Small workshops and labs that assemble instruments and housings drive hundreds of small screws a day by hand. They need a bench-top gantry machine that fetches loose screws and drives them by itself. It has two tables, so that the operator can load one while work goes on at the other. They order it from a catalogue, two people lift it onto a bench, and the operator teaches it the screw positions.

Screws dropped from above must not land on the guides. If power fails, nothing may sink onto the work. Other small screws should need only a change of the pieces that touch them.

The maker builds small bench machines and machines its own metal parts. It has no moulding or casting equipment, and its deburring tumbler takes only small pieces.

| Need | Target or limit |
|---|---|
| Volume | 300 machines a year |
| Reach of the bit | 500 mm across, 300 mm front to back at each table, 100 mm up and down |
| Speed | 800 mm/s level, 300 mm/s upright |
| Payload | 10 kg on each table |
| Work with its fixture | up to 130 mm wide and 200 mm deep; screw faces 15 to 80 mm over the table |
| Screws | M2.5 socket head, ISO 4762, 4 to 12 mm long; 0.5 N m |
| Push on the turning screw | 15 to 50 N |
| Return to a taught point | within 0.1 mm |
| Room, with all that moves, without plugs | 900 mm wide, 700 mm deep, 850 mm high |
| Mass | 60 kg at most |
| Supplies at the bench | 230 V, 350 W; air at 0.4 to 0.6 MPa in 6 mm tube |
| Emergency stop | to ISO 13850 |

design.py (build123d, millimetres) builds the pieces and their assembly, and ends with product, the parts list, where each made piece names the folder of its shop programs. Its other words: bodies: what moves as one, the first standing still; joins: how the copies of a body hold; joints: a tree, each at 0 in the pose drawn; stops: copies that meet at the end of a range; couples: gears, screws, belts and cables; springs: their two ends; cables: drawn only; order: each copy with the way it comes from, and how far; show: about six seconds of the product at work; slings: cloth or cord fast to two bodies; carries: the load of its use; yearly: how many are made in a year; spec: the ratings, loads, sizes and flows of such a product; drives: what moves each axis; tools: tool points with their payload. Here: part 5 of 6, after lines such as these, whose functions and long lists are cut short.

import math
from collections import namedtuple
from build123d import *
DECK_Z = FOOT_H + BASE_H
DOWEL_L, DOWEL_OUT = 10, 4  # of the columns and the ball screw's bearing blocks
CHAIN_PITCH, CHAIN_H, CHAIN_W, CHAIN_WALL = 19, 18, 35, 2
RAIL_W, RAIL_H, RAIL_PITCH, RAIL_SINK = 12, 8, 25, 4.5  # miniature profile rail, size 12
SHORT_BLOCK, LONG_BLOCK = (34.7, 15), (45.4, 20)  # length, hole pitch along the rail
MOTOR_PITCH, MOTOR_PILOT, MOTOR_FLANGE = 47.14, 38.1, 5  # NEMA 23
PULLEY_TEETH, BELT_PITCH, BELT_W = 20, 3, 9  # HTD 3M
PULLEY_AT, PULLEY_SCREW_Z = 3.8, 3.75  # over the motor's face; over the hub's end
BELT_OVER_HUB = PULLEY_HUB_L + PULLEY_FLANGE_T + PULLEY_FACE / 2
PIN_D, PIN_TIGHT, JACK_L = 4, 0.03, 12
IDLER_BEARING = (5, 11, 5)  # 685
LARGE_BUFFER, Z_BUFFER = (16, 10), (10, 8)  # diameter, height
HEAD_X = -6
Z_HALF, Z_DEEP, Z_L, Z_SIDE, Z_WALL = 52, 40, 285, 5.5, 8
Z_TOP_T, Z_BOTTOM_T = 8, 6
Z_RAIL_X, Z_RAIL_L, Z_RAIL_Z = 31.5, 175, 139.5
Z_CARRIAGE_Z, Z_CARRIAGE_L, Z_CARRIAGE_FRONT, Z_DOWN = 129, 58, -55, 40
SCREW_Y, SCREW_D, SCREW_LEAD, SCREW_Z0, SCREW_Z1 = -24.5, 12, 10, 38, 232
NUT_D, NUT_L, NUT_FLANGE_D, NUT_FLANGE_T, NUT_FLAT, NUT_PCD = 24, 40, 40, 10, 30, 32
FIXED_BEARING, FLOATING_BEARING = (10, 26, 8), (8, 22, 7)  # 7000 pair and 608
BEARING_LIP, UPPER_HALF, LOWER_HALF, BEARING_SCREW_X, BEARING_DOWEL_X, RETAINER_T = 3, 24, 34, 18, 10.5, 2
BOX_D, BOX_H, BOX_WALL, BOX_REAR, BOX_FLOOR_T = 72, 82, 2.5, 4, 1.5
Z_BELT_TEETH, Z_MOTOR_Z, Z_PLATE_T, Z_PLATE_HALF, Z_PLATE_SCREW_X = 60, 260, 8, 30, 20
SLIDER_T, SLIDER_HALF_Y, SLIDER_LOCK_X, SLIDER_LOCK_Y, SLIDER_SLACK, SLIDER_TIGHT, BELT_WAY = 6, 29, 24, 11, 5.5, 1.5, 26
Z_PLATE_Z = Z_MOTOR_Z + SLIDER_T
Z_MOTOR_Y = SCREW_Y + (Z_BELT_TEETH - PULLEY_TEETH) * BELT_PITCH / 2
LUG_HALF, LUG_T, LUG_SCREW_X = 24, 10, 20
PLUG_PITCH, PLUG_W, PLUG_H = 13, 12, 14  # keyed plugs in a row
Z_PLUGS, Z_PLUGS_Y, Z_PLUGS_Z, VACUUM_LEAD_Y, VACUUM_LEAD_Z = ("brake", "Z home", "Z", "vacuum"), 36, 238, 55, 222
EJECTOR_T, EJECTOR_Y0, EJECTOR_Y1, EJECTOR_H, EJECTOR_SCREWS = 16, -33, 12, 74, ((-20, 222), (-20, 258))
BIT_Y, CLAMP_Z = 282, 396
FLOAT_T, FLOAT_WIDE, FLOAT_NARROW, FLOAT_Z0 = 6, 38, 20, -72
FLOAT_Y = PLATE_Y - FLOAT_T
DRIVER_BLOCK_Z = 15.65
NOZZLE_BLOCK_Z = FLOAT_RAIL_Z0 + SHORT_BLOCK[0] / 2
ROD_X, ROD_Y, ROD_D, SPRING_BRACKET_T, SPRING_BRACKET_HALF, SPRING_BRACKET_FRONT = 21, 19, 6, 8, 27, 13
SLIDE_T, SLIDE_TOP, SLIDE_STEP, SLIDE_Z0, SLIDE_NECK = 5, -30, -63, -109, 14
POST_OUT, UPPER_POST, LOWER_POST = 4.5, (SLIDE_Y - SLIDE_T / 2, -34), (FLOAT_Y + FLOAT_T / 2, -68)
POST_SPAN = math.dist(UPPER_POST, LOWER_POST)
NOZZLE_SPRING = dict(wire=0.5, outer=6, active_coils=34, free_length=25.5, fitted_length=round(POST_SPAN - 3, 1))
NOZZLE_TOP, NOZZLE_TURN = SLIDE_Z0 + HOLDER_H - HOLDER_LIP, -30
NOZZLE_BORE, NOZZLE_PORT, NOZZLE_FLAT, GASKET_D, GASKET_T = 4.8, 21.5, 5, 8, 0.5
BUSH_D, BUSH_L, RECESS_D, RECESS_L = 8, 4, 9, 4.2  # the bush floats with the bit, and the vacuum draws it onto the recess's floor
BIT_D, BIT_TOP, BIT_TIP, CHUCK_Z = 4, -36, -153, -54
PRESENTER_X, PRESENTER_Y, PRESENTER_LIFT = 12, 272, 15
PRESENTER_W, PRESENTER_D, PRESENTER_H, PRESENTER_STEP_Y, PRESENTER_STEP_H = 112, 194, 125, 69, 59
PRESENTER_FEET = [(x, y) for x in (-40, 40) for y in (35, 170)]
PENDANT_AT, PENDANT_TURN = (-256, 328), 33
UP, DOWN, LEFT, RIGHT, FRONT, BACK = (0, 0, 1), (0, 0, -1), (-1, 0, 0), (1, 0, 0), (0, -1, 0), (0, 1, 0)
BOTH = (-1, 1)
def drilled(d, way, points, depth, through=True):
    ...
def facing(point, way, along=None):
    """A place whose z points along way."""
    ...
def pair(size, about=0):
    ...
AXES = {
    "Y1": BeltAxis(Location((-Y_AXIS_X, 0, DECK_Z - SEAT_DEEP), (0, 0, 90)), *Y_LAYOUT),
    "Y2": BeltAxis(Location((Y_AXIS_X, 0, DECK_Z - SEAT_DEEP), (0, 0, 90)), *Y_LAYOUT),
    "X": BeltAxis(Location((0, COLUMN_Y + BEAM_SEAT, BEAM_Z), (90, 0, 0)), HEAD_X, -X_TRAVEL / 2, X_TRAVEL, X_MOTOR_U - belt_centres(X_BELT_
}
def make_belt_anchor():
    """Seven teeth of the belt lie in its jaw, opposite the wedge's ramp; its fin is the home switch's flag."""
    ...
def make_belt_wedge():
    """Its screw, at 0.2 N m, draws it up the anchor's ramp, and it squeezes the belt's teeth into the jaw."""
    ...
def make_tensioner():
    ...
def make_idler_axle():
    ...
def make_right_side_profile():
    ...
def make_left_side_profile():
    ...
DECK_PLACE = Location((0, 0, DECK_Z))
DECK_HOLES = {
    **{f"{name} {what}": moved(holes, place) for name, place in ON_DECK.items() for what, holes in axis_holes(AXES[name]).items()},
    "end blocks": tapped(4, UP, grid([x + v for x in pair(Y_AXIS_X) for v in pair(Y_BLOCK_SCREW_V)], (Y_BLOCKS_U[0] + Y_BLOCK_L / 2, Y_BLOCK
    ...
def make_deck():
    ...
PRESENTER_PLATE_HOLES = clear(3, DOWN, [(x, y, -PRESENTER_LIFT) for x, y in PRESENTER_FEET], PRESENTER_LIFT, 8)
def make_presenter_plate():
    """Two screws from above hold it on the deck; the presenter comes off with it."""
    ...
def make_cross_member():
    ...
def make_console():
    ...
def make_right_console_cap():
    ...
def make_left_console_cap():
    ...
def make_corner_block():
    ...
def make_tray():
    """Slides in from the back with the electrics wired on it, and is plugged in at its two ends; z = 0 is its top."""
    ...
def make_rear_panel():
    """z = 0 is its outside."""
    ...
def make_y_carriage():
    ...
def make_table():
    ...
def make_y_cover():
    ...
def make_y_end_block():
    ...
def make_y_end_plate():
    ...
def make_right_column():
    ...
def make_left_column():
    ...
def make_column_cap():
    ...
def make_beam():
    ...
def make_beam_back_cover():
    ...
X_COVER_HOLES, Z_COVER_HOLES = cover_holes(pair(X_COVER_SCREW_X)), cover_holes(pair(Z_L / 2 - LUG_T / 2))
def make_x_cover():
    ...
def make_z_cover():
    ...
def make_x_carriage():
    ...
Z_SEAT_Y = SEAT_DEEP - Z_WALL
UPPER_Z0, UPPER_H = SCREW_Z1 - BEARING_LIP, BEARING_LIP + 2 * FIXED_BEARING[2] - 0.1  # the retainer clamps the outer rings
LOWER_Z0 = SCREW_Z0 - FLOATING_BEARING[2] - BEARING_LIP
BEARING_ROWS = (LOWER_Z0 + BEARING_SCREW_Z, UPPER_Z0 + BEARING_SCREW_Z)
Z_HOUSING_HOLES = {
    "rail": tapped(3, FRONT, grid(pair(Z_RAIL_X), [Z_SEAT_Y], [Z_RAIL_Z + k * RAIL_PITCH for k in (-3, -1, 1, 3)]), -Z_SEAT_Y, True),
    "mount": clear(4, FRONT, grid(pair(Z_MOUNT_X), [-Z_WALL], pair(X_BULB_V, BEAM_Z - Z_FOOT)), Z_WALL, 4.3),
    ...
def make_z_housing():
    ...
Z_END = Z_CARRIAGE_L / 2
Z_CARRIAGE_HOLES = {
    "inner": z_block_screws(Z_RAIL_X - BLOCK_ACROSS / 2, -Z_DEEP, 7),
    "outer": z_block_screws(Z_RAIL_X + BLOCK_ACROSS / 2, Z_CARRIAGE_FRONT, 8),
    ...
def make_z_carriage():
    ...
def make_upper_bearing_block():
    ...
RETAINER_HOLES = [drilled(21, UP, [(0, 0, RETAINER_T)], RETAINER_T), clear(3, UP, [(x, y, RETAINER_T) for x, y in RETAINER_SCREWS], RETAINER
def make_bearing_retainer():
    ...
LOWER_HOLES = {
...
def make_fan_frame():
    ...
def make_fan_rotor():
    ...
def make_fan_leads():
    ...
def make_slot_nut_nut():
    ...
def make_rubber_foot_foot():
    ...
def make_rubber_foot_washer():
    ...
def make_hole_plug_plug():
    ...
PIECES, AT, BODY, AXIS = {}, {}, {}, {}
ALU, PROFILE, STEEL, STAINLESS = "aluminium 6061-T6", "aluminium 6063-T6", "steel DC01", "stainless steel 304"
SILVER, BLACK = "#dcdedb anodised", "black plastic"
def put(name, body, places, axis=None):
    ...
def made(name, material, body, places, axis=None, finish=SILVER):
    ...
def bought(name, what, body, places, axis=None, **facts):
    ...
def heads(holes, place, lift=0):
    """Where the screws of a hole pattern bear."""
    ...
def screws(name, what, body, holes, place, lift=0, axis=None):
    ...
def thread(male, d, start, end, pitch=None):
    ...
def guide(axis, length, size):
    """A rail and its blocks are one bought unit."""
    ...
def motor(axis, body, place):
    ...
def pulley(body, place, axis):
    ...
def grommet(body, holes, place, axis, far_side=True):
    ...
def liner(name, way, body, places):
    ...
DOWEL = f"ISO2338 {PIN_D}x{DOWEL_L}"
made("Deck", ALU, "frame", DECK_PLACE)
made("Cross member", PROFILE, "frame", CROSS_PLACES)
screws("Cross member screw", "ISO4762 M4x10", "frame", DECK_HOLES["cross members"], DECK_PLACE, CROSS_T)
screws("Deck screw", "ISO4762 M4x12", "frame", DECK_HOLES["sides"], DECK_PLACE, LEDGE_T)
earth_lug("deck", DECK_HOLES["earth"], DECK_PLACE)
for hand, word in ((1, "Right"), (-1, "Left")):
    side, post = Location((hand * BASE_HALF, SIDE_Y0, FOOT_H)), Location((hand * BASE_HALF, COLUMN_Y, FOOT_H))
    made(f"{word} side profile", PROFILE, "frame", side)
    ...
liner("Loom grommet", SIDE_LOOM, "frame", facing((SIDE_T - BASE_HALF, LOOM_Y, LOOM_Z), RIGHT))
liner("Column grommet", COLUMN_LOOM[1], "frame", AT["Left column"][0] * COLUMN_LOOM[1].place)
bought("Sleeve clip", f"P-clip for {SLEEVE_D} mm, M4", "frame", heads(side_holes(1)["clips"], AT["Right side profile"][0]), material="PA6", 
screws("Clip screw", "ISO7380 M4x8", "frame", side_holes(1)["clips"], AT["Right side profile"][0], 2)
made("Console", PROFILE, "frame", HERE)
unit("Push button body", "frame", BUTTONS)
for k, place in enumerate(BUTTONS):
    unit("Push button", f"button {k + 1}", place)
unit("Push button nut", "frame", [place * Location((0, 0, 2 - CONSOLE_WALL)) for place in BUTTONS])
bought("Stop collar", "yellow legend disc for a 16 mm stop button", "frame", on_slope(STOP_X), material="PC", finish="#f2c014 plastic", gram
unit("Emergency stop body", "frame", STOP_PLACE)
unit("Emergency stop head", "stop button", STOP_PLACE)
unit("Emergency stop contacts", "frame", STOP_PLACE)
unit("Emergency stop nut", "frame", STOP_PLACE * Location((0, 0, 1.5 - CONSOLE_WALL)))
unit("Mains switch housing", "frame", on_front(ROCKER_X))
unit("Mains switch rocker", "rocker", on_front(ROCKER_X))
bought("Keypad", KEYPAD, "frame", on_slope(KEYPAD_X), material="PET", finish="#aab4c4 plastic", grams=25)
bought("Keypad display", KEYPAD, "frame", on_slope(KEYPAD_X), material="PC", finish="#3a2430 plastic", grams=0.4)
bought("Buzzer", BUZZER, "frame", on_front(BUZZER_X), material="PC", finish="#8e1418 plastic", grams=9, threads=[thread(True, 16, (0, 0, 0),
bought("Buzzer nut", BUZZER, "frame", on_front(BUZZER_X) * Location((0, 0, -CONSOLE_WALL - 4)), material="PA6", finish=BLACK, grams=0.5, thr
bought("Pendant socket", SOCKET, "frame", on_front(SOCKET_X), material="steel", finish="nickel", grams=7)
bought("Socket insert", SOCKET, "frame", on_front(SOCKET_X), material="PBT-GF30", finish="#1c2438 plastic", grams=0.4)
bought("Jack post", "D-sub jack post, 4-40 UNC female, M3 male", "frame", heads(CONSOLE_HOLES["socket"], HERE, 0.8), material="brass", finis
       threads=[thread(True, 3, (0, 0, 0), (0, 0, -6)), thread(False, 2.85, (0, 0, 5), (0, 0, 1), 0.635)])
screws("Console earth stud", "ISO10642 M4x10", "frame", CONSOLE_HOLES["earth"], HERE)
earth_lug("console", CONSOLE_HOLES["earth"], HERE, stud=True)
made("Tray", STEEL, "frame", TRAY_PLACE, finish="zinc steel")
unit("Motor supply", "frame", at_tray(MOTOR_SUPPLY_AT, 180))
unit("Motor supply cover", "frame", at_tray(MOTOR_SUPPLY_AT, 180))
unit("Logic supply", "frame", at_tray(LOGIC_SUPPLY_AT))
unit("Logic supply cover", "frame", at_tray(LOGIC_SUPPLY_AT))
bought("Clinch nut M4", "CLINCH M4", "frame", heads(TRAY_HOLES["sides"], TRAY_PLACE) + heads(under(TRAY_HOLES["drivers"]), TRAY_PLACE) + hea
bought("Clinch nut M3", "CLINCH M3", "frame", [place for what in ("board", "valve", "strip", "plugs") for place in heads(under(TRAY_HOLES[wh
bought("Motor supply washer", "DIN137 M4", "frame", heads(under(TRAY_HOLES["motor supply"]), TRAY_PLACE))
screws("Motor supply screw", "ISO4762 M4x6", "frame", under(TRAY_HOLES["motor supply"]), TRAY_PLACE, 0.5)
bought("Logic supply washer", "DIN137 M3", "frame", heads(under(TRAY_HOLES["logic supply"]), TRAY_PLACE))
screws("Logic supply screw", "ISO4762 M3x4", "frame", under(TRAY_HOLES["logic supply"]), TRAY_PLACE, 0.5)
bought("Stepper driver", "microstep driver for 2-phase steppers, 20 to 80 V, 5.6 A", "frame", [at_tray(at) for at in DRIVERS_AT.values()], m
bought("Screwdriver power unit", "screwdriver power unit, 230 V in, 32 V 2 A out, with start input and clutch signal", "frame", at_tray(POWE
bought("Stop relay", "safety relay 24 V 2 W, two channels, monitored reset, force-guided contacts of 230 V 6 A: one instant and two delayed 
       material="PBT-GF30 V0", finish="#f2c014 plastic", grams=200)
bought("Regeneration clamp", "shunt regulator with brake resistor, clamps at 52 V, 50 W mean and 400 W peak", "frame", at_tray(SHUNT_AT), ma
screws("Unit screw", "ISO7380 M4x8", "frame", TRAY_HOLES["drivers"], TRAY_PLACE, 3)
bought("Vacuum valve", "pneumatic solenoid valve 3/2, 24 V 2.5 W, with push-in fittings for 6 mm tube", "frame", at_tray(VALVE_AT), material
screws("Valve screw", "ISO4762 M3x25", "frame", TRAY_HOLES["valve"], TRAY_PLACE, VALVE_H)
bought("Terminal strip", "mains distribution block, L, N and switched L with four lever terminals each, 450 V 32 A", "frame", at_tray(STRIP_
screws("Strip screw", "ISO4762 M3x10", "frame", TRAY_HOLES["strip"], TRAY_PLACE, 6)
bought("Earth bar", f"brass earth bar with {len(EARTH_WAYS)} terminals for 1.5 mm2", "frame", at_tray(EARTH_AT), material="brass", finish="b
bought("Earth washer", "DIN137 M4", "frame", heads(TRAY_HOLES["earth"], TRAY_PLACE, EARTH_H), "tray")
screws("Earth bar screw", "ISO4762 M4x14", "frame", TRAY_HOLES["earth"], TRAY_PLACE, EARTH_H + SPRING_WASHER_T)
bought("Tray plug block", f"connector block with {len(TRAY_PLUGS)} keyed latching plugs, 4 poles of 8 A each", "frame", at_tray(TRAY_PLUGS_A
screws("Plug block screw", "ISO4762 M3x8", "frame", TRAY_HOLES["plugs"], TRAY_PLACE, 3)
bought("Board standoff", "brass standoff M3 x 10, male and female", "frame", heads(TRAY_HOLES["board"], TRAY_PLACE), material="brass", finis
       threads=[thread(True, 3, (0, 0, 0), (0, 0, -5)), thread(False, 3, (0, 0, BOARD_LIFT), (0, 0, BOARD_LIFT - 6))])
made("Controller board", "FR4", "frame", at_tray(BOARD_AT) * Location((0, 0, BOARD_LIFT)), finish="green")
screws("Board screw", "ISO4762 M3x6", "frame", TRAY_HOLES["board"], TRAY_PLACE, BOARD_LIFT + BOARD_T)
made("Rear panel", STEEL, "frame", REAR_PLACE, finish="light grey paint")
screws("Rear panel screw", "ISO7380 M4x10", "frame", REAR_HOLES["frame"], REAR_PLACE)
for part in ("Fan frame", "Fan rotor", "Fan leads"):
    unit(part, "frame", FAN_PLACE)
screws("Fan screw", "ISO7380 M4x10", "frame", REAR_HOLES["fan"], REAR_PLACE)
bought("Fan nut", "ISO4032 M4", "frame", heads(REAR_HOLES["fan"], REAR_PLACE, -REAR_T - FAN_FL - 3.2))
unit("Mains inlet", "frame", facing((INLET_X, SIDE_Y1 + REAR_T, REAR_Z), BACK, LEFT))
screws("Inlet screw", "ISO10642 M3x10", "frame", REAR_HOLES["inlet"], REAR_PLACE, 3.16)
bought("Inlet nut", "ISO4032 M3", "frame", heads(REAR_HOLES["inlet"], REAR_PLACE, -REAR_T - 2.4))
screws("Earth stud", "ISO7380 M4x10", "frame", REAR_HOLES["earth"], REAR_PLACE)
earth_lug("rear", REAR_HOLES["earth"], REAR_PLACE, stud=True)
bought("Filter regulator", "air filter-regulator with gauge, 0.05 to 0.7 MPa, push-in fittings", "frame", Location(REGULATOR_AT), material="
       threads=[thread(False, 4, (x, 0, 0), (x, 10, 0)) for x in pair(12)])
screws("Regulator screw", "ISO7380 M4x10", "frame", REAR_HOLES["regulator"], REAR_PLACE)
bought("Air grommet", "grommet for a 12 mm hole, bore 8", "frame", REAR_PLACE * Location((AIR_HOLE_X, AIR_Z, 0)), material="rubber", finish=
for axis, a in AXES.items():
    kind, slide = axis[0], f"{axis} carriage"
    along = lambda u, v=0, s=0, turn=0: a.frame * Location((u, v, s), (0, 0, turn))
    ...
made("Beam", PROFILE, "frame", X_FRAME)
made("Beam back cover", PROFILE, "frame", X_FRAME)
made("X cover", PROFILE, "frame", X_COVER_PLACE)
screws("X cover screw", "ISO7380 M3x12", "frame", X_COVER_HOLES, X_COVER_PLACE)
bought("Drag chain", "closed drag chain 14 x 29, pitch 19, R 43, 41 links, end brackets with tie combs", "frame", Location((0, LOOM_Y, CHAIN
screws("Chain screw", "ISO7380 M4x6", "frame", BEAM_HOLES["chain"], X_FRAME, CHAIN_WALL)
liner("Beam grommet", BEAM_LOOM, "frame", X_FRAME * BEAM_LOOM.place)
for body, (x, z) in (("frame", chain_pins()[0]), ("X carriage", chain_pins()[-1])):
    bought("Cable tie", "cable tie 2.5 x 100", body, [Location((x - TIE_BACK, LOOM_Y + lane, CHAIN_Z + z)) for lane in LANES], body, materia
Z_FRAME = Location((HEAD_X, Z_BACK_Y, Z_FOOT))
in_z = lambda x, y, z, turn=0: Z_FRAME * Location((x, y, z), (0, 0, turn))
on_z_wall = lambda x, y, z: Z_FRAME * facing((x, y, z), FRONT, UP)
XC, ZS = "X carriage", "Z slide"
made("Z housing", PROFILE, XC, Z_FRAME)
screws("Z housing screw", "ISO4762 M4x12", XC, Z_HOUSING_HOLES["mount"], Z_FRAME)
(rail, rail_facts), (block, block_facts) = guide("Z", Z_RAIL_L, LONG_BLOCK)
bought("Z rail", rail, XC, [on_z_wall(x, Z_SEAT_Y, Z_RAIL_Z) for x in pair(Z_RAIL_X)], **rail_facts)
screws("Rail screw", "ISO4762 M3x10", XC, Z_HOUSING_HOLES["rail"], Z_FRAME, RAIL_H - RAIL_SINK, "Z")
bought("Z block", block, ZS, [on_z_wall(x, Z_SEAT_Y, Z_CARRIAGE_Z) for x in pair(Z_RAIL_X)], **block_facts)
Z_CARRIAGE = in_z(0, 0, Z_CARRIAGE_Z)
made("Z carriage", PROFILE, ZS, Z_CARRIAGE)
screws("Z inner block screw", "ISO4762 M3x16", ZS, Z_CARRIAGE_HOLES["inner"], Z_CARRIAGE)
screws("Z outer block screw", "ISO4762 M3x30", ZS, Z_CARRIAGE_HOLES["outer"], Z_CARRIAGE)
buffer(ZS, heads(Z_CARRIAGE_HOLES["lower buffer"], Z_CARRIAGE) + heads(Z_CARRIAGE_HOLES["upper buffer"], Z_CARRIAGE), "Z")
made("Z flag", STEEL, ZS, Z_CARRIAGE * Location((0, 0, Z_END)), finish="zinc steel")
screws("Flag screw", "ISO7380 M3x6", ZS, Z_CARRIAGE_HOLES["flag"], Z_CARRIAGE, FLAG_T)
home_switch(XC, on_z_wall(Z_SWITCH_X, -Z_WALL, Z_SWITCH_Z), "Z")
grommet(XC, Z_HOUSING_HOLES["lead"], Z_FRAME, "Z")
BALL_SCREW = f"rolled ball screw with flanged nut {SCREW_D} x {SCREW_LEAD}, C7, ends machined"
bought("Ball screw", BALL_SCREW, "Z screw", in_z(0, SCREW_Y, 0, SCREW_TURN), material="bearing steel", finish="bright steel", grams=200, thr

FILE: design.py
bought("Ball nut", BALL_SCREW, ZS, in_z(0, SCREW_Y, Z_CARRIAGE_Z - Z_END), material="bearing steel", finish="grey steel", grams=135)
screws("Ball nut screw", "ISO4762 M4x18", ZS, Z_CARRIAGE_HOLES["nut"], Z_CARRIAGE, NUT_FLANGE_T)
UPPER, LOWER = in_z(0, SCREW_Y, UPPER_Z0), in_z(0, SCREW_Y, LOWER_Z0)
made("Upper bearing block", ALU, XC, UPPER, finish="aluminium")
made("Lower bearing block", ALU, XC, LOWER, finish="aluminium")
screws("Bearing block screw", "ISO4762 M4x10", XC, Z_HOUSING_HOLES["blocks"], Z_FRAME)
for word, z in zip(("Lower", "Upper"), BEARING_ROWS):
    bought("Bearing block dowel", DOWEL, XC, [Z_FRAME * facing((x, Z_SEAT_Y + DOWEL_L - DOWEL_OUT, z), FRONT) for x in pair(BEARING_DOWEL_X)], word)
THRUST = "angular contact ball bearing 7000, 10 x 26 x 8, matched"
for k in range(2):
    place = in_z(0, SCREW_Y, SCREW_Z1 + k * FIXED_BEARING[2])
    bought("Fixed bearing inner ring", THRUST, "Z screw", place, k, material="bearing steel", finish="ground steel", grams=6)
    bought("Fixed bearing outer ring", THRUST, XC, place, k, material="bearing steel", finish="ground steel", grams=14)
bought("Lock nut", "precision lock nut M10 x 1", "Z screw", in_z(0, SCREW_Y, LOCK_NUT_Z), material="steel", finish="blackened steel", grams=5, threads=[thread(False, 10, (0, 0, 0), (0, 0, LOCK_NUT_H), 1)])
RETAINER = in_z(0, SCREW_Y, LOCK_NUT_Z)
made("Bearing retainer", STAINLESS, XC, RETAINER, finish="stainless steel")
screws("Retainer screw", "ISO4762 M3x8", XC, RETAINER_HOLES[1], RETAINER)
bought("Floating bearing inner ring", "BEARING 608", "Z screw", in_z(0, SCREW_Y, SCREW_Z0 - FLOATING_BEARING[2]))
bought("Floating bearing outer ring", "BEARING 608", XC, in_z(0, SCREW_Y, SCREW_Z0 - FLOATING_BEARING[2]))
BRAKE = "spring-applied holding brake 0.12 N m, 24 V 4 W, 30 x 14"
bought("Brake body", BRAKE, XC, in_z(0, SCREW_Y, BRAKE_Z), material="steel", finish="zinc steel", grams=58)
bought("Brake hub", BRAKE, "Z screw", in_z(0, SCREW_Y, BRAKE_Z + 1.7, SCREW_TURN), material="steel", finish="blackened steel", grams=8)
screws("Brake screw", "ISO4762 M3x8", XC, LOWER_HOLES["brake"], LOWER, 3)
made("Z motor plate", ALU, XC, in_z(0, 0, Z_PLATE_Z), finish="aluminium")
screws("Motor plate screw", "ISO4762 M4x12", XC, Z_HOUSING_HOLES["motor plate"], Z_FRAME)
motor("Z", XC, in_z(0, Z_MOTOR_Y, Z_MOTOR_Z, -90))
SLIDER = in_z(0, Z_MOTOR_Y, Z_MOTOR_Z)
made("Z motor slider", ALU, XC, SLIDER, finish="aluminium")
screws("Z motor screw", "ISO4762 M4x10", XC, SLIDER_HOLES["motor"]._replace(way=DOWN), SLIDER, SLIDER_T + MOTOR_FLANGE)
bought("Slider washer", "ISO7089 M4", XC, heads(SLIDER_HOLES["locks"], SLIDER, Z_PLATE_T))
screws("Slider screw", "ISO4762 M4x14", XC, SLIDER_HOLES["locks"], SLIDER, Z_PLATE_T + 0.8)
pulley("Z screw", in_z(0, SCREW_Y, JOURNAL_TOP, SCREW_TURN), "Z screw")
bought("Z belt", f"toothed belt HTD 3M, 9 wide, endless, {Z_BELT_TEETH * BELT_PITCH} long", XC, in_z(0, SCREW_Y, Z_MOTOR_Z + PULLEY_AT + BELT_OVER_HUB, 90), material="rubber", finish="black rubber", grams=3, flexible=True)
made("Z motor box", PROFILE, XC, in_z(0, 0, BOX_Z0))
grommet(XC, BOX_HOLES["switch lead"], in_z(0, 0, BOX_Z0), "box", far_side=False)
bought("Box grommet", "self-adhesive edge grommet strip", XC, in_z(0, 0, BOX_Z0) * BOX_LOOM.place, material="rubber", finish="black rubber", grams=1.5)
liner("Cap grommet", Z_TOP_SLOTS[0], XC, [in_z(0, 0, Z_L) * slot.place for slot in Z_TOP_SLOTS])
Z_PLUGS_X = BOX_WALL + PLUG_W / 2 - Z_HALF
bought("Z plug block", f"self-adhesive connector block with {len(Z_PLUGS)} keyed latching plugs, 4 poles of 8 A each", XC, in_z(Z_PLUGS_X, Z_PLUGS_Y, Z_PLUGS_Z, 90), material="PA6 V0", finish="white plastic", grams=11)
made("Z box floor", STAINLESS, XC, in_z(0, 0, BOX_Z0 - BOX_FLOOR_T), finish="stainless steel")
screws("Box floor screw", "ISO7380 M3x8", XC, BOX_FLOOR_HOLES, in_z(0, 0, BOX_Z0 - BOX_FLOOR_T))
for word, z, lug_z, holes in (("top", Z_L, Z_L - LUG_T, Z_TOP_HOLES), ("bottom", -Z_BOTTOM_T, 0, Z_BOTTOM_HOLES)):
    made(f"Z {word} cap", ALU, XC, in_z(0, 0, z))
    screws(f"Z {word} cap screw", "ISO10642 M3x14" if word == "top" else "ISO7380 M3x12", XC, holes["housing"], in_z(0, 0, z))
    made("Cover lug", ALU, XC, in_z(0, 0, lug_z), word, finish="aluminium")
    screws("Lug screw", "ISO10642 M3x14", XC, holes["lug"], in_z(0, 0, z), axis=word)
Z_COVER_PLACE = on_z_wall(0, LUG_Y, Z_L / 2)
made("Z cover", PROFILE, XC, Z_COVER_PLACE)
screws("Z cover screw", "ISO7380 M3x14", XC, Z_COVER_HOLES, Z_COVER_PLACE)
BRACKET = in_z(BRACKET_X, BOX_D, BRACKET_Z)
made("Chain bracket", PROFILE, XC, BRACKET)
screws("Bracket screw", "ISO4762 M4x8", XC, BRACKET_HOLES["box"], BRACKET)
screws("Chain screw", "ISO7380 M4x6", XC, BRACKET_HOLES["chain"], BRACKET, CHAIN_WALL)
EJECTOR = "vacuum ejector -85 kPa with silencer and vacuum switch 24 V, 6 mm push-in ports"
EJECTOR_PORT = Z_FRAME * facing((EJECTOR_X, EJECTOR_Y0, EJECTOR_PORT_Z), FRONT)
bought("Ejector body", EJECTOR, XC, Z_FRAME, material="aluminium", finish=SILVER, grams=115)
bought("Ejector head", EJECTOR, XC, in_z(*EJECTOR_HEAD, Z_L), material="aluminium", finish="#6d6a58 anodised", grams=15)
bought("Ejector silencer", EJECTOR, XC, in_z(*EJECTOR_HEAD, Z_L + 22), material="PA6", finish=BLACK, grams=2.5)
bought("Ejector fitting", EJECTOR, XC, EJECTOR_PORT, material="brass", finish="brass", grams=8)
bought("Ejector collar", EJECTOR, XC, EJECTOR_PORT * Location((0, 0, FITTING_L - 4)), material="acetal (POM)", finish="#3f63d0 plastic", grams=0.4)
screws("Ejector screw", "ISO4762 M4x20", XC, Z_HOUSING_HOLES["ejector"], Z_FRAME, EJECTOR_T - 1)
FILTER, FILTER_AT, FILTER_TILT = "in-line vacuum filter, 6 mm push-in ports", (-109, 295, 396), 35
FILTER_WAY = (math.cos(math.radians(FILTER_TILT)), 0, -math.sin(math.radians(FILTER_TILT)))
bought("Filter bowl", FILTER, ZS, facing(FILTER_AT, FILTER_WAY, BACK), material="PC", finish="#e8e8ec plastic", grams=6)  # it hangs free between its two tubes
bought("Filter end", FILTER, ZS, [facing(FILTER_AT, FILTER_WAY, BACK) * Location((0, 0, 0), (turn, 0, 0)) for turn in (0, 180)], material="PBT-GF30", finish="#d8d4bf plastic", grams=3)

# Head
HEAD = Location((HEAD_X, BIT_Y, CLAMP_Z))
on_float = lambda z: HEAD * facing((0, FLOAT_Y, z), FRONT, UP)
made("Head plate", ALU, ZS, HEAD)
screws("Head plate screw", "ISO4762 M5x12", ZS, HEAD_PLATE_HOLES["carriage"], HEAD)
made("Float base", ALU, ZS, HEAD)
screws("Float base screw", "ISO4762 M4x10", ZS, FLOAT_HOLES["plate"], HEAD)
(rail, rail_facts), (block, block_facts) = guide("float", FLOAT_RAIL_L, SHORT_BLOCK)
bought("Float rail", rail, ZS, on_float(FLOAT_RAIL_Z), **rail_facts)
screws("Float rail screw", "ISO4762 M3x8", ZS, FLOAT_HOLES["rail"], HEAD, RAIL_H - RAIL_SINK)
bought("Float block", block, "driver", on_float(DRIVER_BLOCK_Z), **block_facts)
put("Float block", "nozzle", on_float(NOZZLE_BLOCK_Z))
made("Float stop", ALU, ZS, [HEAD * Location((0, FLOAT_Y, z)) for z in STOPS_Z])
made("Spring bracket", ALU, ZS, HEAD)
for what in ("stops", "bracket"):
    screws("Float stop screw", "ISO10642 M3x12", ZS, FLOAT_HOLES[what], HEAD)
made("Driver clamp", ALU, "driver", HEAD)
screws("Clamp block screw", "ISO4762 M3x6", "driver", drilled(3, FRONT, [(x, CLAMP_SEAT_Y, z) for x, _, z in CLAMP_HOLES["block"].points], 0), HEAD)
made("Clamp cap", ALU, "driver", HEAD)
screws("Clamp screw", "ISO4762 M4x25", "driver", CLAMP_CAP_HOLES, HEAD)
RODS = heads(CLAMP_HOLES["rods"], HEAD)
bought("Float rod", f"shoulder screw ISO 7379, {ROD_D} x {ROD_L}, M5", "driver", RODS, material="alloy steel", finish="blackened steel", grams=15, threads=[thread(True, 5, (0, 0, 0), (0, 0, -9))])
made("Float spring", "spring steel", "driver", RODS, finish="zinc steel")
DRIVER = "inline screwdriver: DC gear motor 32 V 55 W with clutch, 1.6 N m, 1000 rpm"
bought("Screwdriver shell", DRIVER, "driver", HEAD, material="ABS", finish="#f58a3c plastic", grams=330)
bought("Screwdriver lever", DRIVER, "driver", HEAD, material="ABS", finish="#35363a plastic", grams=4)
bought("Screwdriver nose", DRIVER, "driver", HEAD, material="steel", finish="blackened steel", grams=55)
bought("Screwdriver plug", DRIVER, "driver", HEAD, material="zinc", finish="#55575a steel", grams=15)
bought("Screwdriver spindle", DRIVER, "spindle", HEAD, material="steel", finish="bright steel", grams=26)
bought("Bit", "screwdriver bit, 4 mm shank, hexagon 2, 117 long", "spindle", HEAD, material="tool steel", finish="bright steel", grams=11)
made("Nozzle slide", ALU, "nozzle", HEAD)
screws("Slide screw", "ISO7380 M3x8", "nozzle", SLIDE_HOLES["block"], HEAD)
made("Nozzle holder", ALU, "nozzle", HEAD)
screws("Holder screw", "ISO10642 M3x12", "nozzle", SLIDE_HOLES["holder"], HEAD)
NOZZLE = HEAD * Location((0, 0, NOZZLE_TOP), (0, 0, NOZZLE_TURN))
made("Nozzle", "stainless steel 303", "nozzle", NOZZLE, finish="stainless steel")
for hand in BOTH:
    screws("Nozzle clamp screw", "ISO7380 M4x10", "nozzle", HOLDER_HOLES[hand], HEAD, 10 - SLIDE_NECK + (NOZZLE_D - NOZZLE_PLAY) / 2)
bought("Nozzle bush", f"oil-filled sintered bronze bush {BIT_D} x {BUSH_D} x {BUSH_L}", "nozzle", NOZZLE * Location((0, 0, -RECESS_L)), material="sintered bronze", finish="bronze", grams=1)
ELBOW = NOZZLE * facing((-NOZZLE_FLAT, 0, -NOZZLE_PORT), LEFT, UP)
bought("Nozzle elbow", "compact push-in elbow M5 with gasket, for 6 mm tube", "nozzle", ELBOW, material="PBT-GF30", finish=BLACK, grams=3, threads=[thread(True, 5, (0, 0, 0), (0, 0, -ELBOW_THREAD))])
for hand in BOTH:
    for body, holes in (("nozzle", SLIDE_HOLES), (ZS, FLOAT_HOLES)):
        bought("Spring post", "anchor post M3 for tension springs", body, heads(holes[hand], HEAD), body, material="stainless steel", finish="stainless steel", grams=0.7, threads=[thread(True, 3, (0, 0, 0), (0, 0, -4.5))])
    start = HEAD * facing((hand * (FLOAT_NARROW + POST_OUT), *LOWER_POST), (0, UPPER_POST[0] - LOWER_POST[0], UPPER_POST[1] - LOWER_POST[1]))
    made("Nozzle spring", "spring steel", ZS, start * Location((0, 0, (POST_SPAN - NOZZLE_SPRING["fitted_length"]) / 2)), finish="zinc steel")

# Presenter, pendant and its lead
PRESENTER = "automatic screw presenter with rotary escapement and counter, 24 V 10 W"
FEEDER = Location((PRESENTER_X, PRESENTER_Y, DECK_Z + PRESENTER_LIFT))
in_feeder = lambda *point: FEEDER * Location(point)
made("Presenter plate", ALU, "frame", FEEDER, finish="#1f2123 anodised")
bought("Presenter plate washer", "ISO7089 M5", "frame", heads(DECK_HOLES["presenter"], DECK_PLACE, PRESENTER_LIFT))
screws("Presenter plate screw", "ISO4762 M5x25", "frame", DECK_HOLES["presenter"], DECK_PLACE, PRESENTER_LIFT + 1)
bought("Presenter body", PRESENTER, "frame", FEEDER, material="stainless steel", finish="#d3d6d8 stainless steel", grams=2400, threads=[thread(False, 3, (x, y, 0), (x, y, 6)) for x, y in PRESENTER_FEET])
bought("Presenter side", PRESENTER, "frame", [in_feeder(x, 0, 0) for x in pair(PRESENTER_W / 2 - PRESENTER_SKIN / 2)], material="steel", finish="#1f2123 paint", grams=220)
bought("Presenter screw head", PRESENTER, "frame", [FEEDER * facing((PRESENTER_W / 2, y, z), RIGHT) for y, z in PRESENTER_SCREWS], material="steel", finish="nickel", grams=0.2)
bought("Presenter bracket", PRESENTER, "frame", FEEDER, material="PA6", finish=BLACK, grams=12)
put("Presenter screw head", "frame", FEEDER * facing((SENSOR_BRACKET_X, SENSOR_BRACKET_Y, SENSOR_SCREW_Z), FRONT))
bought("Presenter lid", PRESENTER, "frame", FEEDER, material="PC", finish="#8f8d8e plastic", grams=18)
bought("Presenter switch", PRESENTER, "frame", in_feeder(28, 0, PRESENTER_H), material="PA6", finish=BLACK, grams=1)
bought("Presenter counter", PRESENTER, "frame", in_feeder(30, PRESENTER_STEP_Y, 100), material="PET", finish="#2a55a5 plastic", grams=2)
bought("Presenter display", PRESENTER, "frame", in_feeder(30, PRESENTER_STEP_Y, 100), material="glass", finish="#566058 plastic", grams=0.7)
bought("Presenter escapement", PRESENTER, "frame", in_feeder(0, 0, PRESENTER_STEP_H), material="steel", finish="nickel", grams=90)
bought("Presenter sensor", PRESENTER, "frame", [in_feeder(x, PICKUP_Y - 3, PRESENTER_STEP_H) for x in pair(28.5)], material="PBT-GF30", finish="#2a55c5 plastic", grams=0.5)
screws("Presenter screw", "ISO4762 M3x12", "frame", PRESENTER_PLATE_HOLES, FEEDER)
grommet("frame", DECK_HOLES["presenter lead"], DECK_PLACE, "presenter", far_side=False)
PENDANT, PENDANT_PLACE = "teach pendant with 5 inch screen, 5 V, RS232", Location((*PENDANT_AT, DECK_Z), (0, 0, PENDANT_TURN))
bought("Pendant shell", PENDANT, "pendant", PENDANT_PLACE, material="ABS", finish="#4c555c plastic", grams=480)
bought("Pendant screen", PENDANT, "pendant", PENDANT_PLACE, material="glass", finish="#0e1112 plastic", grams=18)
bought("Pendant keypad", PENDANT, "pendant", PENDANT_PLACE, material="PET", finish="#b3bdcc plastic", grams=14)
LEAD, LEAD_PLUGS = "pendant lead, DE-9 plug at each end", [Location((-12, 118, DECK_Z), (0, 0, 8)), Location((50, 84, DECK_Z), (0, 0, 0))]
bought("Lead plug", LEAD, "frame", LEAD_PLUGS, material="PVC", finish=BLACK, grams=16)
bought("Lead shell", LEAD, "frame", LEAD_PLUGS, material="steel", finish="nickel", grams=4)
bought("Lead insert", LEAD, "frame", LEAD_PLUGS, material="PBT-GF30", finish="#2a55c5 plastic", grams=0.3)

if __name__ == "__main__":
    deck = make_deck()
    cross_member = make_cross_member()
    cap_m4x10 = make_screw("ISO4762", 4, 10)

    cap_m4x12 = make_screw("ISO4762", 4, 12)
    right_side_profile = make_right_side_profile()
    foot = make_rubber_foot_foot()
    foot_washer = make_rubber_foot_washer()
    cap_m6x12 = make_screw("ISO4762", 6, 12)
    cap_m4x14 = make_screw("ISO4762", 4, 14)
    corner_block = make_corner_block()
    cap_m4x20 = make_screw("ISO4762", 4, 20)
    right_console_cap = make_right_console_cap()
    sunk_m4x14 = make_screw("ISO10642", 4, 14)
    right_column = make_right_column()
    slot_nut = make_slot_nut_nut()
    hole_plug = make_hole_plug_plug()
    cap_m4x16 = make_screw("ISO4762", 4, 16)
    buffer_piece = make_buffer(Z_BUFFER)
    large_buffer = make_buffer(LARGE_BUFFER)
    column_cap = make_column_cap()
    button_m3x8 = make_screw("ISO7380", 3, 8)
    left_side_profile = make_left_side_profile()
    left_console_cap = make_left_console_cap()
    left_column = make_left_column()
    loom_grommet = make_loom_grommet()
    column_grommet = make_column_grommet()
    dowel_4x10 = make_dowel(PIN_D, DOWEL_L)
    sleeve_clip = make_sleeve_clip()
    console = make_console()
    push_button_body = make_panel_push_button_body()
    push_button = make_panel_push_button_button()
    push_button_nut = make_panel_push_button_nut()
    stop_collar = make_stop_collar()
    emergency_stop_body = make_emergency_stop_body()
    emergency_stop_head = make_emergency_stop_head()
    emergency_stop_contacts = make_emergency_stop_contacts()
    emergency_stop_nut = make_emergency_stop_nut()
    mains_switch_housing = make_lit_rocker_switch_housing()
    mains_switch_rocker = make_lit_rocker_switch_rocker()
    keypad = make_keypad()
    keypad_display = make_keypad_display()
    buzzer = make_buzzer()
    buzzer_nut = make_buzzer_nut()
    pendant_socket = make_pendant_socket()
    socket_insert = make_socket_insert()
    jack_post = make_jack_post()
    sunk_m4x10 = make_screw("ISO10642", 4, 10)
    cap_m3x6 = make_screw("ISO4762", 3, 6)
    tray = make_tray()
    motor_supply_piece = make_motor_supply_supply()
    motor_supply_cover = make_motor_supply_terminal_cover()
    logic_supply_piece = make_logic_supply_supply()
    logic_supply_cover = make_logic_supply_terminal_cover()
    clinch_nut_m4 = make_clinch_nut(4)
    clinch_nut_m3 = make_clinch_nut(3)
    motor_supply_washer = ring(4.3, 9, 0.5)
    cap_m4x6 = make_screw("ISO4762", 4, 6)
    logic_supply_washer = ring(3.2, 7, 0.5)
    cap_m3x4 = make_screw("ISO4762", 3, 4)
    stepper_driver = make_stepper_driver()
    screwdriver_power_unit = make_screwdriver_power_unit()
    stop_relay = make_stop_relay()
    button_m4x8 = make_screw("ISO7380", 4, 8)
    vacuum_valve = make_vacuum_valve()
    cap_m3x25 = make_screw("ISO4762", 3, 25)
    terminal_strip = make_terminal_strip()
    cap_m3x10 = make_screw("ISO4762", 3, 10)
    serrated_washer = ring(4.3, 8, SERRATED_T)
    earth_ring_terminal = ring(4.3, 9, LUG_RING_T)
    earth_bar = make_earth_bar()
    tray_plug_block = make_tray_plug_block()
    regeneration_clamp = make_regeneration_clamp()
    board_standoff = make_board_standoff()
    controller_board = make_controller_board()
    rear_panel = make_rear_panel()
    button_m4x10 = make_screw("ISO7380", 4, 10)
    fan_frame = make_fan_frame()
    fan_rotor = make_fan_rotor()
    fan_leads = make_fan_leads()
    nut_m4 = make_nut(4)
    mains_inlet = make_iec_inlet_inlet()
    sunk_m3x10 = make_screw("ISO10642", 3, 10)
    nut_m3 = make_nut(3)
    earth_washer = ring(4.3, 9, SPRING_WASHER_T)
    filter_regulator = make_filter_regulator()
    air_grommet = make_air_grommet()
    y_rail = make_rail(AXES["Y1"].rail_l)
    y_block = make_block(SHORT_BLOCK)
    y_carriage = make_y_carriage()
    cap_m3x8 = make_screw("ISO4762", 3, 8)
    belt_anchor = make_belt_anchor()
    belt_wedge = make_belt_wedge()
    motor_caps = make_stepper_nema_caps()
    motor_stator = make_stepper_nema_stator()
    motor_leads_piece = make_stepper_nema_leads()
    motor_shaft = make_stepper_nema_shaft()
    pulley_piece = make_pulley()
    set_m3x4 = make_screw("ISO4026", 3, 4)
    tensioner = make_tensioner()
    washer_m4 = ring(4.3, 9, 0.8)
    cap_m4x18 = make_screw("ISO4762", 4, 18)
    dowel_4x18 = make_dowel(4, 18)
    set_m4x12 = make_screw("ISO4026", 4, 12)
    idler_axle = make_idler_axle()
    idler_wheel = make_idler_wheel()
    idler_inner_ring = bearing_ring(IDLER_BEARING, False)
    idler_outer_ring = bearing_ring(IDLER_BEARING, True)
    idler_clip = make_idler_clip()
    y_belt = make_belt(AXES["Y1"].motor - AXES["Y1"].idler)
    home_switch_piece = make_home_switch()
    lead_grommet = make_lead_grommet()
    y_end_block = make_y_end_block()
    y_end_plate = make_y_end_plate()
    y_cover = make_y_cover()
    table = make_table()
    x_rail = make_rail(AXES["X"].rail_l)
    x_block = make_block(SHORT_BLOCK)
    x_carriage = make_x_carriage()
    x_belt = make_belt(AXES["X"].motor - AXES["X"].idler)
    beam = make_beam()
    beam_back_cover = make_beam_back_cover()
    x_cover = make_x_cover()
    button_m3x12 = make_screw("ISO7380", 3, 12)
    drag_chain = make_drag_chain()
    beam_grommet = make_beam_grommet()
    cable_tie = make_cable_tie()
    button_m4x6 = make_screw("ISO7380", 4, 6)
    z_housing = make_z_housing()
    z_rail = make_rail(Z_RAIL_L)
    z_block = make_block(LONG_BLOCK)
    z_carriage = make_z_carriage()
    cap_m3x16 = make_screw("ISO4762", 3, 16)
    cap_m3x30 = make_screw("ISO4762", 3, 30)
    z_flag = make_z_flag()
    button_m3x6 = make_screw("ISO7380", 3, 6)
    ball_screw = make_ball_screw()
    ball_nut = make_ball_nut()
    upper_bearing_block = make_upper_bearing_block()
    lower_bearing_block = make_lower_bearing_block()
    fixed_bearing_inner_ring = bearing_ring(FIXED_BEARING, False)
    fixed_bearing_outer_ring = bearing_ring(FIXED_BEARING, True)
    lock_nut = make_lock_nut()
    bearing_retainer = make_bearing_retainer()
    floating_bearing_inner_ring = bearing_ring(FLOATING_BEARING, False)
    floating_bearing_outer_ring = bearing_ring(FLOATING_BEARING, True)
    brake_body = make_brake_body()
    brake_hub = make_brake_hub()
    z_motor_plate = make_z_motor_plate()
    z_motor_slider = make_z_motor_slider()
    z_belt = make_belt(Z_MOTOR_Y - SCREW_Y)
    z_motor_box = make_z_motor_box()
    box_grommet = make_box_grommet()
    cap_grommet = make_cap_grommet()
    z_plug_block = make_z_plug_block()
    z_box_floor = make_z_box_floor()
    z_top_cap = make_z_top_cap()
    button_m3x14 = make_screw("ISO7380", 3, 14)
    cover_lug = make_cover_lug()
    sunk_m3x14 = make_screw("ISO10642", 3, 14)
    z_bottom_cap = make_z_bottom_cap()
    z_cover = make_z_cover()
    chain_bracket = make_chain_bracket()
    cap_m4x8 = make_screw("ISO4762", 4, 8)
    ejector_body = make_ejector_body()
    ejector_head = make_ejector_head()
    ejector_silencer = make_ejector_silencer()
    ejector_fitting = make_ejector_fitting()
    ejector_collar = make_ejector_collar()
    filter_bowl = make_filter_bowl()
    filter_end_piece = make_filter_end()
    head_plate = make_head_plate()
    cap_m5x12 = make_screw("ISO4762", 5, 12)
    float_base = make_float_base()
    float_rail = make_rail(FLOAT_RAIL_L)
    float_block = make_block(SHORT_BLOCK)
    float_stop = make_float_stop()
    spring_bracket = make_spring_bracket()
    sunk_m3x12 = make_screw("ISO10642", 3, 12)
    driver_clamp = make_driver_clamp()
    clamp_cap = make_clamp_cap()
    cap_m4x25 = make_screw("ISO4762", 4, 25)
    float_rod = make_float_rod()
    float_spring = make_float_spring()
    screwdriver_shell = make_screwdriver_shell()
    screwdriver_lever = make_screwdriver_lever()
    screwdriver_nose = make_screwdriver_nose()
    screwdriver_plug = make_screwdriver_plug()
    screwdriver_spindle = make_screwdriver_spindle()
    bit = make_bit()
    nozzle_slide = make_nozzle_slide()
    nozzle_holder = make_nozzle_holder()
    nozzle = make_nozzle()
    nozzle_bush = ring(BIT_D + 0.05, BUSH_D, BUSH_L, 0.3)
    nozzle_elbow = make_nozzle_elbow()
    spring_post = make_spring_post()
    nozzle_spring = make_nozzle_spring()
    presenter_plate = make_presenter_plate()
    washer_m5 = ring(5.3, 10, 1)
    cap_m5x25 = make_screw("ISO4762", 5, 25)
    cap_m3x12 = make_screw("ISO4762", 3, 12)
    presenter_body = make_presenter_body()
    presenter_side = make_presenter_side()
    presenter_screw_head = make_presenter_screw_head()
    presenter_bracket = make_presenter_bracket()
    presenter_lid = make_presenter_lid()
    presenter_switch = make_presenter_switch()
    presenter_counter = make_presenter_counter()
    presenter_display = make_presenter_display()
    presenter_escapement = make_presenter_escapement()
    presenter_sensor = make_presenter_sensor()
    pendant_shell = make_pendant_shell()
    pendant_screen = make_pendant_screen()
    pendant_keypad = make_pendant_keypad()
    lead_plug = make_lead_plug()
    lead_shell = make_lead_shell()
    lead_insert = make_lead_insert()
    assembly = Compound(children=[
        AT["Deck"][0] * deck,  # Deck-1
        *[place * cross_member for place in AT["Cross member"]],  # Cross member
        *[place * cap_m4x10 for place in AT["Cross member screw"]],  # Cross member screw
        *[place * cap_m4x12 for place in AT["Deck screw"]],  # Deck screw
        AT["Right side profile"][0] * right_side_profile,  # Right side profile-1
        *[place * foot for place in AT["Foot"]],  # Foot
        *[place * foot_washer for place in AT["Foot washer"]],  # Foot washer
        *[place * cap_m6x12 for place in AT["Foot screw"]],  # Foot screw
        *[place * cap_m4x14 for place in AT["Tray screw"]],  # Tray screw
        *[place * corner_block for place in AT["Corner block"]],  # Corner block
        *[place * cap_m4x20 for place in AT["Corner screw"]],  # Corner screw
        AT["Right console cap"][0] * right_console_cap,  # Right console cap-1
        *[place * sunk_m4x14 for place in AT["Console cap screw"]],  # Console cap screw
        AT["Right column"][0] * right_column,  # Right column-1
        *[place * slot_nut for place in AT["Slot nut"]],  # Slot nut
        *[place * cap_m6x12 for place in AT["Column bolt"]],  # Column bolt
        *[place * hole_plug for place in AT["Hole plug"]],  # Hole plug
        *[place * cap_m4x16 for place in AT["Beam screw"]],  # Beam screw
        *[place * buffer_piece for place in AT["Buffer"]],  # Buffer
        *[place * large_buffer for place in AT["Large buffer"]],  # Large buffer
        *[place * column_cap for place in AT["Column cap"]],  # Column cap
        *[place * button_m3x8 for place in AT["Column cap screw"]],  # Column cap screw
        AT["Left side profile"][0] * left_side_profile,  # Left side profile-1
        AT["Left console cap"][0] * left_console_cap,  # Left console cap-1
        AT["Left column"][0] * left_column,  # Left column-1
        AT["Loom grommet"][0] * loom_grommet,  # Loom grommet-1
        AT["Column grommet"][0] * column_grommet,  # Column grommet-1
        *[place * dowel_4x10 for place in AT["Column dowel"]],  # Column dowel
        *[place * sleeve_clip for place in AT["Sleeve clip"]],  # Sleeve clip
        *[place * button_m4x8 for place in AT["Clip screw"]],  # Clip screw
        AT["Console"][0] * console,  # Console-1
        *[place * push_button_body for place in AT["Push button body"]],  # Push button body
        *[place * push_button for place in AT["Push button"]],  # Push button
        *[place * push_button_nut for place in AT["Push button nut"]],  # Push button nut
        AT["Stop collar"][0] * stop_collar,  # Stop collar-1
        AT["Emergency stop body"][0] * emergency_stop_body,  # Emergency stop body-1
        AT["Emergency stop head"][0] * emergency_stop_head,  # Emergency stop head-1
        AT["Emergency stop contacts"][0] * emergency_stop_contacts,  # Emergency stop contacts-1

        AT["Emergency stop nut"][0] * emergency_stop_nut,  # Emergency stop nut-1
        AT["Mains switch housing"][0] * mains_switch_housing,  # Mains switch housing-1
        AT["Mains switch rocker"][0] * mains_switch_rocker,  # Mains switch rocker-1
        AT["Keypad"][0] * keypad,  # Keypad-1
        AT["Keypad display"][0] * keypad_display,  # Keypad display-1
        AT["Buzzer"][0] * buzzer,  # Buzzer-1
        AT["Buzzer nut"][0] * buzzer_nut,  # Buzzer nut-1
        AT["Pendant socket"][0] * pendant_socket,  # Pendant socket-1
        AT["Socket insert"][0] * socket_insert,  # Socket insert-1
        *[place * jack_post for place in AT["Jack post"]],  # Jack post
        AT["Console earth stud"][0] * sunk_m4x10,  # Console earth stud-1
        AT["Tray"][0] * tray,  # Tray-1
        AT["Motor supply"][0] * motor_supply_piece,  # Motor supply-1
        AT["Motor supply cover"][0] * motor_supply_cover,  # Motor supply cover-1
        AT["Logic supply"][0] * logic_supply_piece,  # Logic supply-1
        AT["Logic supply cover"][0] * logic_supply_cover,  # Logic supply cover-1
        *[place * clinch_nut_m4 for place in AT["Clinch nut M4"]],  # Clinch nut M4
        *[place * clinch_nut_m3 for place in AT["Clinch nut M3"]],  # Clinch nut M3
        *[place * motor_supply_washer for place in AT["Motor supply washer"]],  # Motor supply washer
        *[place * cap_m4x6 for place in AT["Motor supply screw"]],  # Motor supply screw
        *[place * logic_supply_washer for place in AT["Logic supply washer"]],  # Logic supply washer
        *[place * cap_m3x4 for place in AT["Logic supply screw"]],  # Logic supply screw
        *[place * stepper_driver for place in AT["Stepper driver"]],  # Stepper driver
        AT["Screwdriver power unit"][0] * screwdriver_power_unit,  # Screwdriver power unit-1
        AT["Stop relay"][0] * stop_relay,  # Stop relay-1
        AT["Regeneration clamp"][0] * regeneration_clamp,  # Regeneration clamp-1
        *[place * button_m4x8 for place in AT["Unit screw"]],  # Unit screw
        AT["Vacuum valve"][0] * vacuum_valve,  # Vacuum valve-1
        *[place * cap_m3x25 for place in AT["Valve screw"]],  # Valve screw
        AT["Terminal strip"][0] * terminal_strip,  # Terminal strip-1
        *[place * cap_m3x10 for place in AT["Strip screw"]],  # Strip screw
        AT["Earth bar"][0] * earth_bar,  # Earth bar-1
        *[place * cap_m4x14 for place in AT["Earth bar screw"]],  # Earth bar screw
        AT["Tray plug block"][0] * tray_plug_block,  # Tray plug block-1
        *[place * cap_m3x8 for place in AT["Plug block screw"]],  # Plug block screw
        *[place * serrated_washer for place in AT["Serrated washer"]],  # Serrated washer
        *[place * earth_ring_terminal for place in AT["Earth ring terminal"]],  # Earth ring terminal
        *[place * cap_m4x8 for place in AT["Earth screw"]],  # Earth screw
        *[place * board_standoff for place in AT["Board standoff"]],  # Board standoff
        AT["Controller board"][0] * controller_board,  # Controller board-1
        *[place * cap_m3x6 for place in AT["Board screw"]],  # Board screw
        AT["Rear panel"][0] * rear_panel,  # Rear panel-1
        *[place * button_m4x10 for place in AT["Rear panel screw"]],  # Rear panel screw
        AT["Fan frame"][0] * fan_frame,  # Fan frame-1
        AT["Fan rotor"][0] * fan_rotor,  # Fan rotor-1
        AT["Fan leads"][0] * fan_leads,  # Fan leads-1
        *[place * button_m4x10 for place in AT["Fan screw"]],  # Fan screw
        *[place * nut_m4 for place in AT["Fan nut"]],  # Fan nut
        AT["Mains inlet"][0] * mains_inlet,  # Mains inlet-1
        *[place * sunk_m3x10 for place in AT["Inlet screw"]],  # Inlet screw
        *[place * nut_m3 for place in AT["Inlet nut"]],  # Inlet nut
        AT["Earth stud"][0] * button_m4x10,  # Earth stud-1
        *[place * earth_washer for place in AT["Earth washer"]],  # Earth washer
        *[place * nut_m4 for place in AT["Earth nut"]],  # Earth nut
        AT["Filter regulator"][0] * filter_regulator,  # Filter regulator-1
        *[place * button_m4x10 for place in AT["Regulator screw"]],  # Regulator screw
        AT["Air grommet"][0] * air_grommet,  # Air grommet-1
        *[place * y_rail for place in AT["Y rail"]],  # Y rail
        *[place * cap_m3x10 for place in AT["Rail screw"]],  # Rail screw
        *[place * y_block for place in AT["Y block"]],  # Y block
        *[place * y_carriage for place in AT["Y carriage"]],  # Y carriage
        *[place * cap_m3x8 for place in AT["Inner block screw"]],  # Inner block screw
        *[place * cap_m3x6 for place in AT["Outer block screw"]],  # Outer block screw
        *[place * belt_anchor for place in AT["Belt anchor"]],  # Belt anchor
        *[place * cap_m3x6 for place in AT["Anchor screw"]],  # Anchor screw
        *[place * belt_wedge for place in AT["Belt wedge"]],  # Belt wedge
        *[place * cap_m3x10 for place in AT["Wedge screw"]],  # Wedge screw
        *[place * motor_caps for place in AT["Motor caps"]],  # Motor caps
        *[place * motor_stator for place in AT["Motor stator"]],  # Motor stator
        *[place * motor_leads_piece for place in AT["Motor leads"]],  # Motor leads
        *[place * motor_shaft for place in AT["Motor shaft"]],  # Motor shaft
        *[place * pulley_piece for place in AT["Pulley"]],  # Pulley
        *[place * set_m3x4 for place in AT["Pulley set screw"]],  # Pulley set screw
        *[place * cap_m4x12 for place in AT["Motor screw"]],  # Motor screw
        *[place * tensioner for place in AT["Tensioner"]],  # Tensioner
        *[place * washer_m4 for place in AT["Tensioner washer"]],  # Tensioner washer
        *[place * cap_m4x18 for place in AT["Tensioner screw"]],  # Tensioner screw
        *[place * dowel_4x18 for place in AT["Tensioner pin"]],  # Tensioner pin
        *[place * set_m4x12 for place in AT["Jack screw"]],  # Jack screw
        *[place * idler_axle for place in AT["Idler axle"]],  # Idler axle
        *[place * idler_wheel for place in AT["Idler wheel"]],  # Idler wheel
        *[place * idler_inner_ring for place in AT["Idler inner ring"]],  # Idler inner ring
        *[place * idler_outer_ring for place in AT["Idler outer ring"]],  # Idler outer ring
        *[place * idler_clip for place in AT["Idler clip"]],  # Idler clip
        *[place * y_belt for place in AT["Y belt"]],  # Y belt
        *[place * home_switch_piece for place in AT["Home switch"]],  # Home switch
        *[place * button_m3x8 for place in AT["Switch screw"]],  # Switch screw
        *[place * lead_grommet for place in AT["Lead grommet"]],  # Lead grommet
        *[place * y_end_block for place in AT["Y end block"]],  # Y end block
        *[place * cap_m4x16 for place in AT["End block screw"]],  # End block screw
        *[place * y_end_plate for place in AT["Y end plate"]],  # Y end plate
        *[place * button_m3x8 for place in AT["End plate screw"]],  # End plate screw
        *[place * y_cover for place in AT["Y cover"]],  # Y cover
        *[place * table for place in AT["Table"]],  # Table
        *[place * cap_m4x12 for place in AT["Table screw"]],  # Table screw
        *[place * x_rail for place in AT["X rail"]],  # X rail
        *[place * x_block for place in AT["X block"]],  # X block
        AT["X carriage"][0] * x_carriage,  # X carriage-1
        AT["X belt"][0] * x_belt,  # X belt-1
        AT["Beam"][0] * beam,  # Beam-1
        AT["Beam back cover"][0] * beam_back_cover,  # Beam back cover-1
        AT["X cover"][0] * x_cover,  # X cover-1
        *[place * button_m3x12 for place in AT["X cover screw"]],  # X cover screw
        AT["Drag chain"][0] * drag_chain,  # Drag chain-1
        *[place * button_m4x6 for place in AT["Chain screw"]],  # Chain screw
        AT["Beam grommet"][0] * beam_grommet,  # Beam grommet-1
        *[place * cable_tie for place in AT["Cable tie"]],  # Cable tie
        AT["Z housing"][0] * z_housing,  # Z housing-1
        *[place * cap_m4x12 for place in AT["Z housing screw"]],  # Z housing screw
        *[place * z_rail for place in AT["Z rail"]],  # Z rail
        *[place * z_block for place in AT["Z block"]],  # Z block
        AT["Z carriage"][0] * z_carriage,  # Z carriage-1
        *[place * cap_m3x16 for place in AT["Z inner block screw"]],  # Z inner block screw
        *[place * cap_m3x30 for place in AT["Z outer block screw"]],  # Z outer block screw
        AT["Z flag"][0] * z_flag,  # Z flag-1
        *[place * button_m3x6 for place in AT["Flag screw"]],  # Flag screw
        AT["Ball screw"][0] * ball_screw,  # Ball screw-1
        AT["Ball nut"][0] * ball_nut,  # Ball nut-1
        *[place * cap_m4x18 for place in AT["Ball nut screw"]],  # Ball nut screw
        AT["Upper bearing block"][0] * upper_bearing_block,  # Upper bearing block-1
        AT["Lower bearing block"][0] * lower_bearing_block,  # Lower bearing block-1
        *[place * cap_m4x10 for place in AT["Bearing block screw"]],  # Bearing block screw
        *[place * dowel_4x10 for place in AT["Bearing block dowel"]],  # Bearing block dowel
        *[place * fixed_bearing_inner_ring for place in AT["Fixed bearing inner ring"]],  # Fixed bearing inner ring
        *[place * fixed_bearing_outer_ring for place in AT["Fixed bearing outer ring"]],  # Fixed bearing outer ring
        AT["Lock nut"][0] * lock_nut,  # Lock nut-1
        AT["Bearing retainer"][0] * bearing_retainer,  # Bearing retainer-1
        *[place * cap_m3x8 for place in AT["Retainer screw"]],  # Retainer screw
        AT["Floating bearing inner ring"][0] * floating_bearing_inner_ring,  # Floating bearing inner ring-1
        AT["Floating bearing outer ring"][0] * floating_bearing_outer_ring,  # Floating bearing outer ring-1
        AT["Brake body"][0] * brake_body,  # Brake body-1
        AT["Brake hub"][0] * brake_hub,  # Brake hub-1
        *[place * cap_m3x8 for place in AT["Brake screw"]],  # Brake screw
        AT["Z motor plate"][0] * z_motor_plate,  # Z motor plate-1
        *[place * cap_m4x12 for place in AT["Motor plate screw"]],  # Motor plate screw
        AT["Z motor slider"][0] * z_motor_slider,  # Z motor slider-1
        *[place * cap_m4x10 for place in AT["Z motor screw"]],  # Z motor screw
        *[place * washer_m4 for place in AT["Slider washer"]],  # Slider washer
        *[place * cap_m4x14 for place in AT["Slider screw"]],  # Slider screw
        AT["Z belt"][0] * z_belt,  # Z belt-1
        AT["Z motor box"][0] * z_motor_box,  # Z motor box-1
        AT["Box grommet"][0] * box_grommet,  # Box grommet-1
        *[place * cap_grommet for place in AT["Cap grommet"]],  # Cap grommet
        AT["Z plug block"][0] * z_plug_block,  # Z plug block-1
        AT["Z box floor"][0] * z_box_floor,  # Z box floor-1
        *[place * button_m3x8 for place in AT["Box floor screw"]],  # Box floor screw
        AT["Z top cap"][0] * z_top_cap,  # Z top cap-1
        *[place * sunk_m3x14 for place in AT["Z top cap screw"]],  # Z top cap screw
        *[place * cover_lug for place in AT["Cover lug"]],  # Cover lug
        *[place * sunk_m3x14 for place in AT["Lug screw"]],  # Lug screw
        AT["Z bottom cap"][0] * z_bottom_cap,  # Z bottom cap-1
        *[place * button_m3x12 for place in AT["Z bottom cap screw"]],  # Z bottom cap screw
        AT["Z cover"][0] * z_cover,  # Z cover-1
        *[place * button_m3x14 for place in AT["Z cover screw"]],  # Z cover screw
        AT["Chain bracket"][0] * chain_bracket,  # Chain bracket-1
        *[place * cap_m4x8 for place in AT["Bracket screw"]],  # Bracket screw
        AT["Ejector body"][0] * ejector_body,  # Ejector body-1
        AT["Ejector head"][0] * ejector_head,  # Ejector head-1
        AT["Ejector silencer"][0] * ejector_silencer,  # Ejector silencer-1
        AT["Ejector fitting"][0] * ejector_fitting,  # Ejector fitting-1
        AT["Ejector collar"][0] * ejector_collar,  # Ejector collar-1
        *[place * cap_m4x20 for place in AT["Ejector screw"]],  # Ejector screw
        AT["Filter bowl"][0] * filter_bowl,  # Filter bowl-1
        *[place * filter_end_piece for place in AT["Filter end"]],  # Filter end
        AT["Head plate"][0] * head_plate,  # Head plate-1
        *[place * cap_m5x12 for place in AT["Head plate screw"]],  # Head plate screw
        AT["Float base"][0] * float_base,  # Float base-1
        *[place * cap_m4x10 for place in AT["Float base screw"]],  # Float base screw
        AT["Float rail"][0] * float_rail,  # Float rail-1
        *[place * cap_m3x8 for place in AT["Float rail screw"]],  # Float rail screw
        *[place * float_block for place in AT["Float block"]],  # Float block
        *[place * float_stop for place in AT["Float stop"]],  # Float stop
        AT["Spring bracket"][0] * spring_bracket,  # Spring bracket-1
        *[place * sunk_m3x12 for place in AT["Float stop screw"]],  # Float stop screw
        AT["Driver clamp"][0] * driver_clamp,  # Driver clamp-1
        *[place * cap_m3x6 for place in AT["Clamp block screw"]],  # Clamp block screw
        AT["Clamp cap"][0] * clamp_cap,  # Clamp cap-1
        *[place * cap_m4x25 for place in AT["Clamp screw"]],  # Clamp screw
        *[place * float_rod for place in AT["Float rod"]],  # Float rod
        *[place * float_spring for place in AT["Float spring"]],  # Float spring
        AT["Screwdriver shell"][0] * screwdriver_shell,  # Screwdriver shell-1
        AT["Screwdriver lever"][0] * screwdriver_lever,  # Screwdriver lever-1
        AT["Screwdriver nose"][0] * screwdriver_nose,  # Screwdriver nose-1
        AT["Screwdriver plug"][0] * screwdriver_plug,  # Screwdriver plug-1
        AT["Screwdriver spindle"][0] * screwdriver_spindle,  # Screwdriver spindle-1
        AT["Bit"][0] * bit,  # Bit-1
        AT["Nozzle slide"][0] * nozzle_slide,  # Nozzle slide-1
        *[place * button_m3x8 for place in AT["Slide screw"]],  # Slide screw
        AT["Nozzle holder"][0] * nozzle_holder,  # Nozzle holder-1
        *[place * sunk_m3x12 for place in AT["Holder screw"]],  # Holder screw
        AT["Nozzle"][0] * nozzle,  # Nozzle-1
        *[place * button_m4x10 for place in AT["Nozzle clamp screw"]],  # Nozzle clamp screw
        AT["Nozzle bush"][0] * nozzle_bush,  # Nozzle bush-1
        AT["Nozzle elbow"][0] * nozzle_elbow,  # Nozzle elbow-1
        *[place * spring_post for place in AT["Spring post"]],  # Spring post
        *[place * nozzle_spring for place in AT["Nozzle spring"]],  # Nozzle spring
        AT["Presenter plate"][0] * presenter_plate,  # Presenter plate-1
        *[place * washer_m5 for place in AT["Presenter plate washer"]],  # Presenter plate washer
        *[place * cap_m5x25 for place in AT["Presenter plate screw"]],  # Presenter plate screw
        AT["Presenter body"][0] * presenter_body,  # Presenter body-1
        *[place * presenter_side for place in AT["Presenter side"]],  # Presenter side
        *[place * presenter_screw_head for place in AT["Presenter screw head"]],  # Presenter screw head
        AT["Presenter bracket"][0] * presenter_bracket,  # Presenter bracket-1
        AT["Presenter lid"][0] * presenter_lid,  # Presenter lid-1
        AT["Presenter switch"][0] * presenter_switch,  # Presenter switch-1
        AT["Presenter counter"][0] * presenter_counter,  # Presenter counter-1
        AT["Presenter display"][0] * presenter_display,  # Presenter display-1
        AT["Presenter escapement"][0] * presenter_escapement,  # Presenter escapement-1
        *[place * presenter_sensor for place in AT["Presenter sensor"]],  # Presenter sensor
        *[place * cap_m3x12 for place in AT["Presenter screw"]],  # Presenter screw
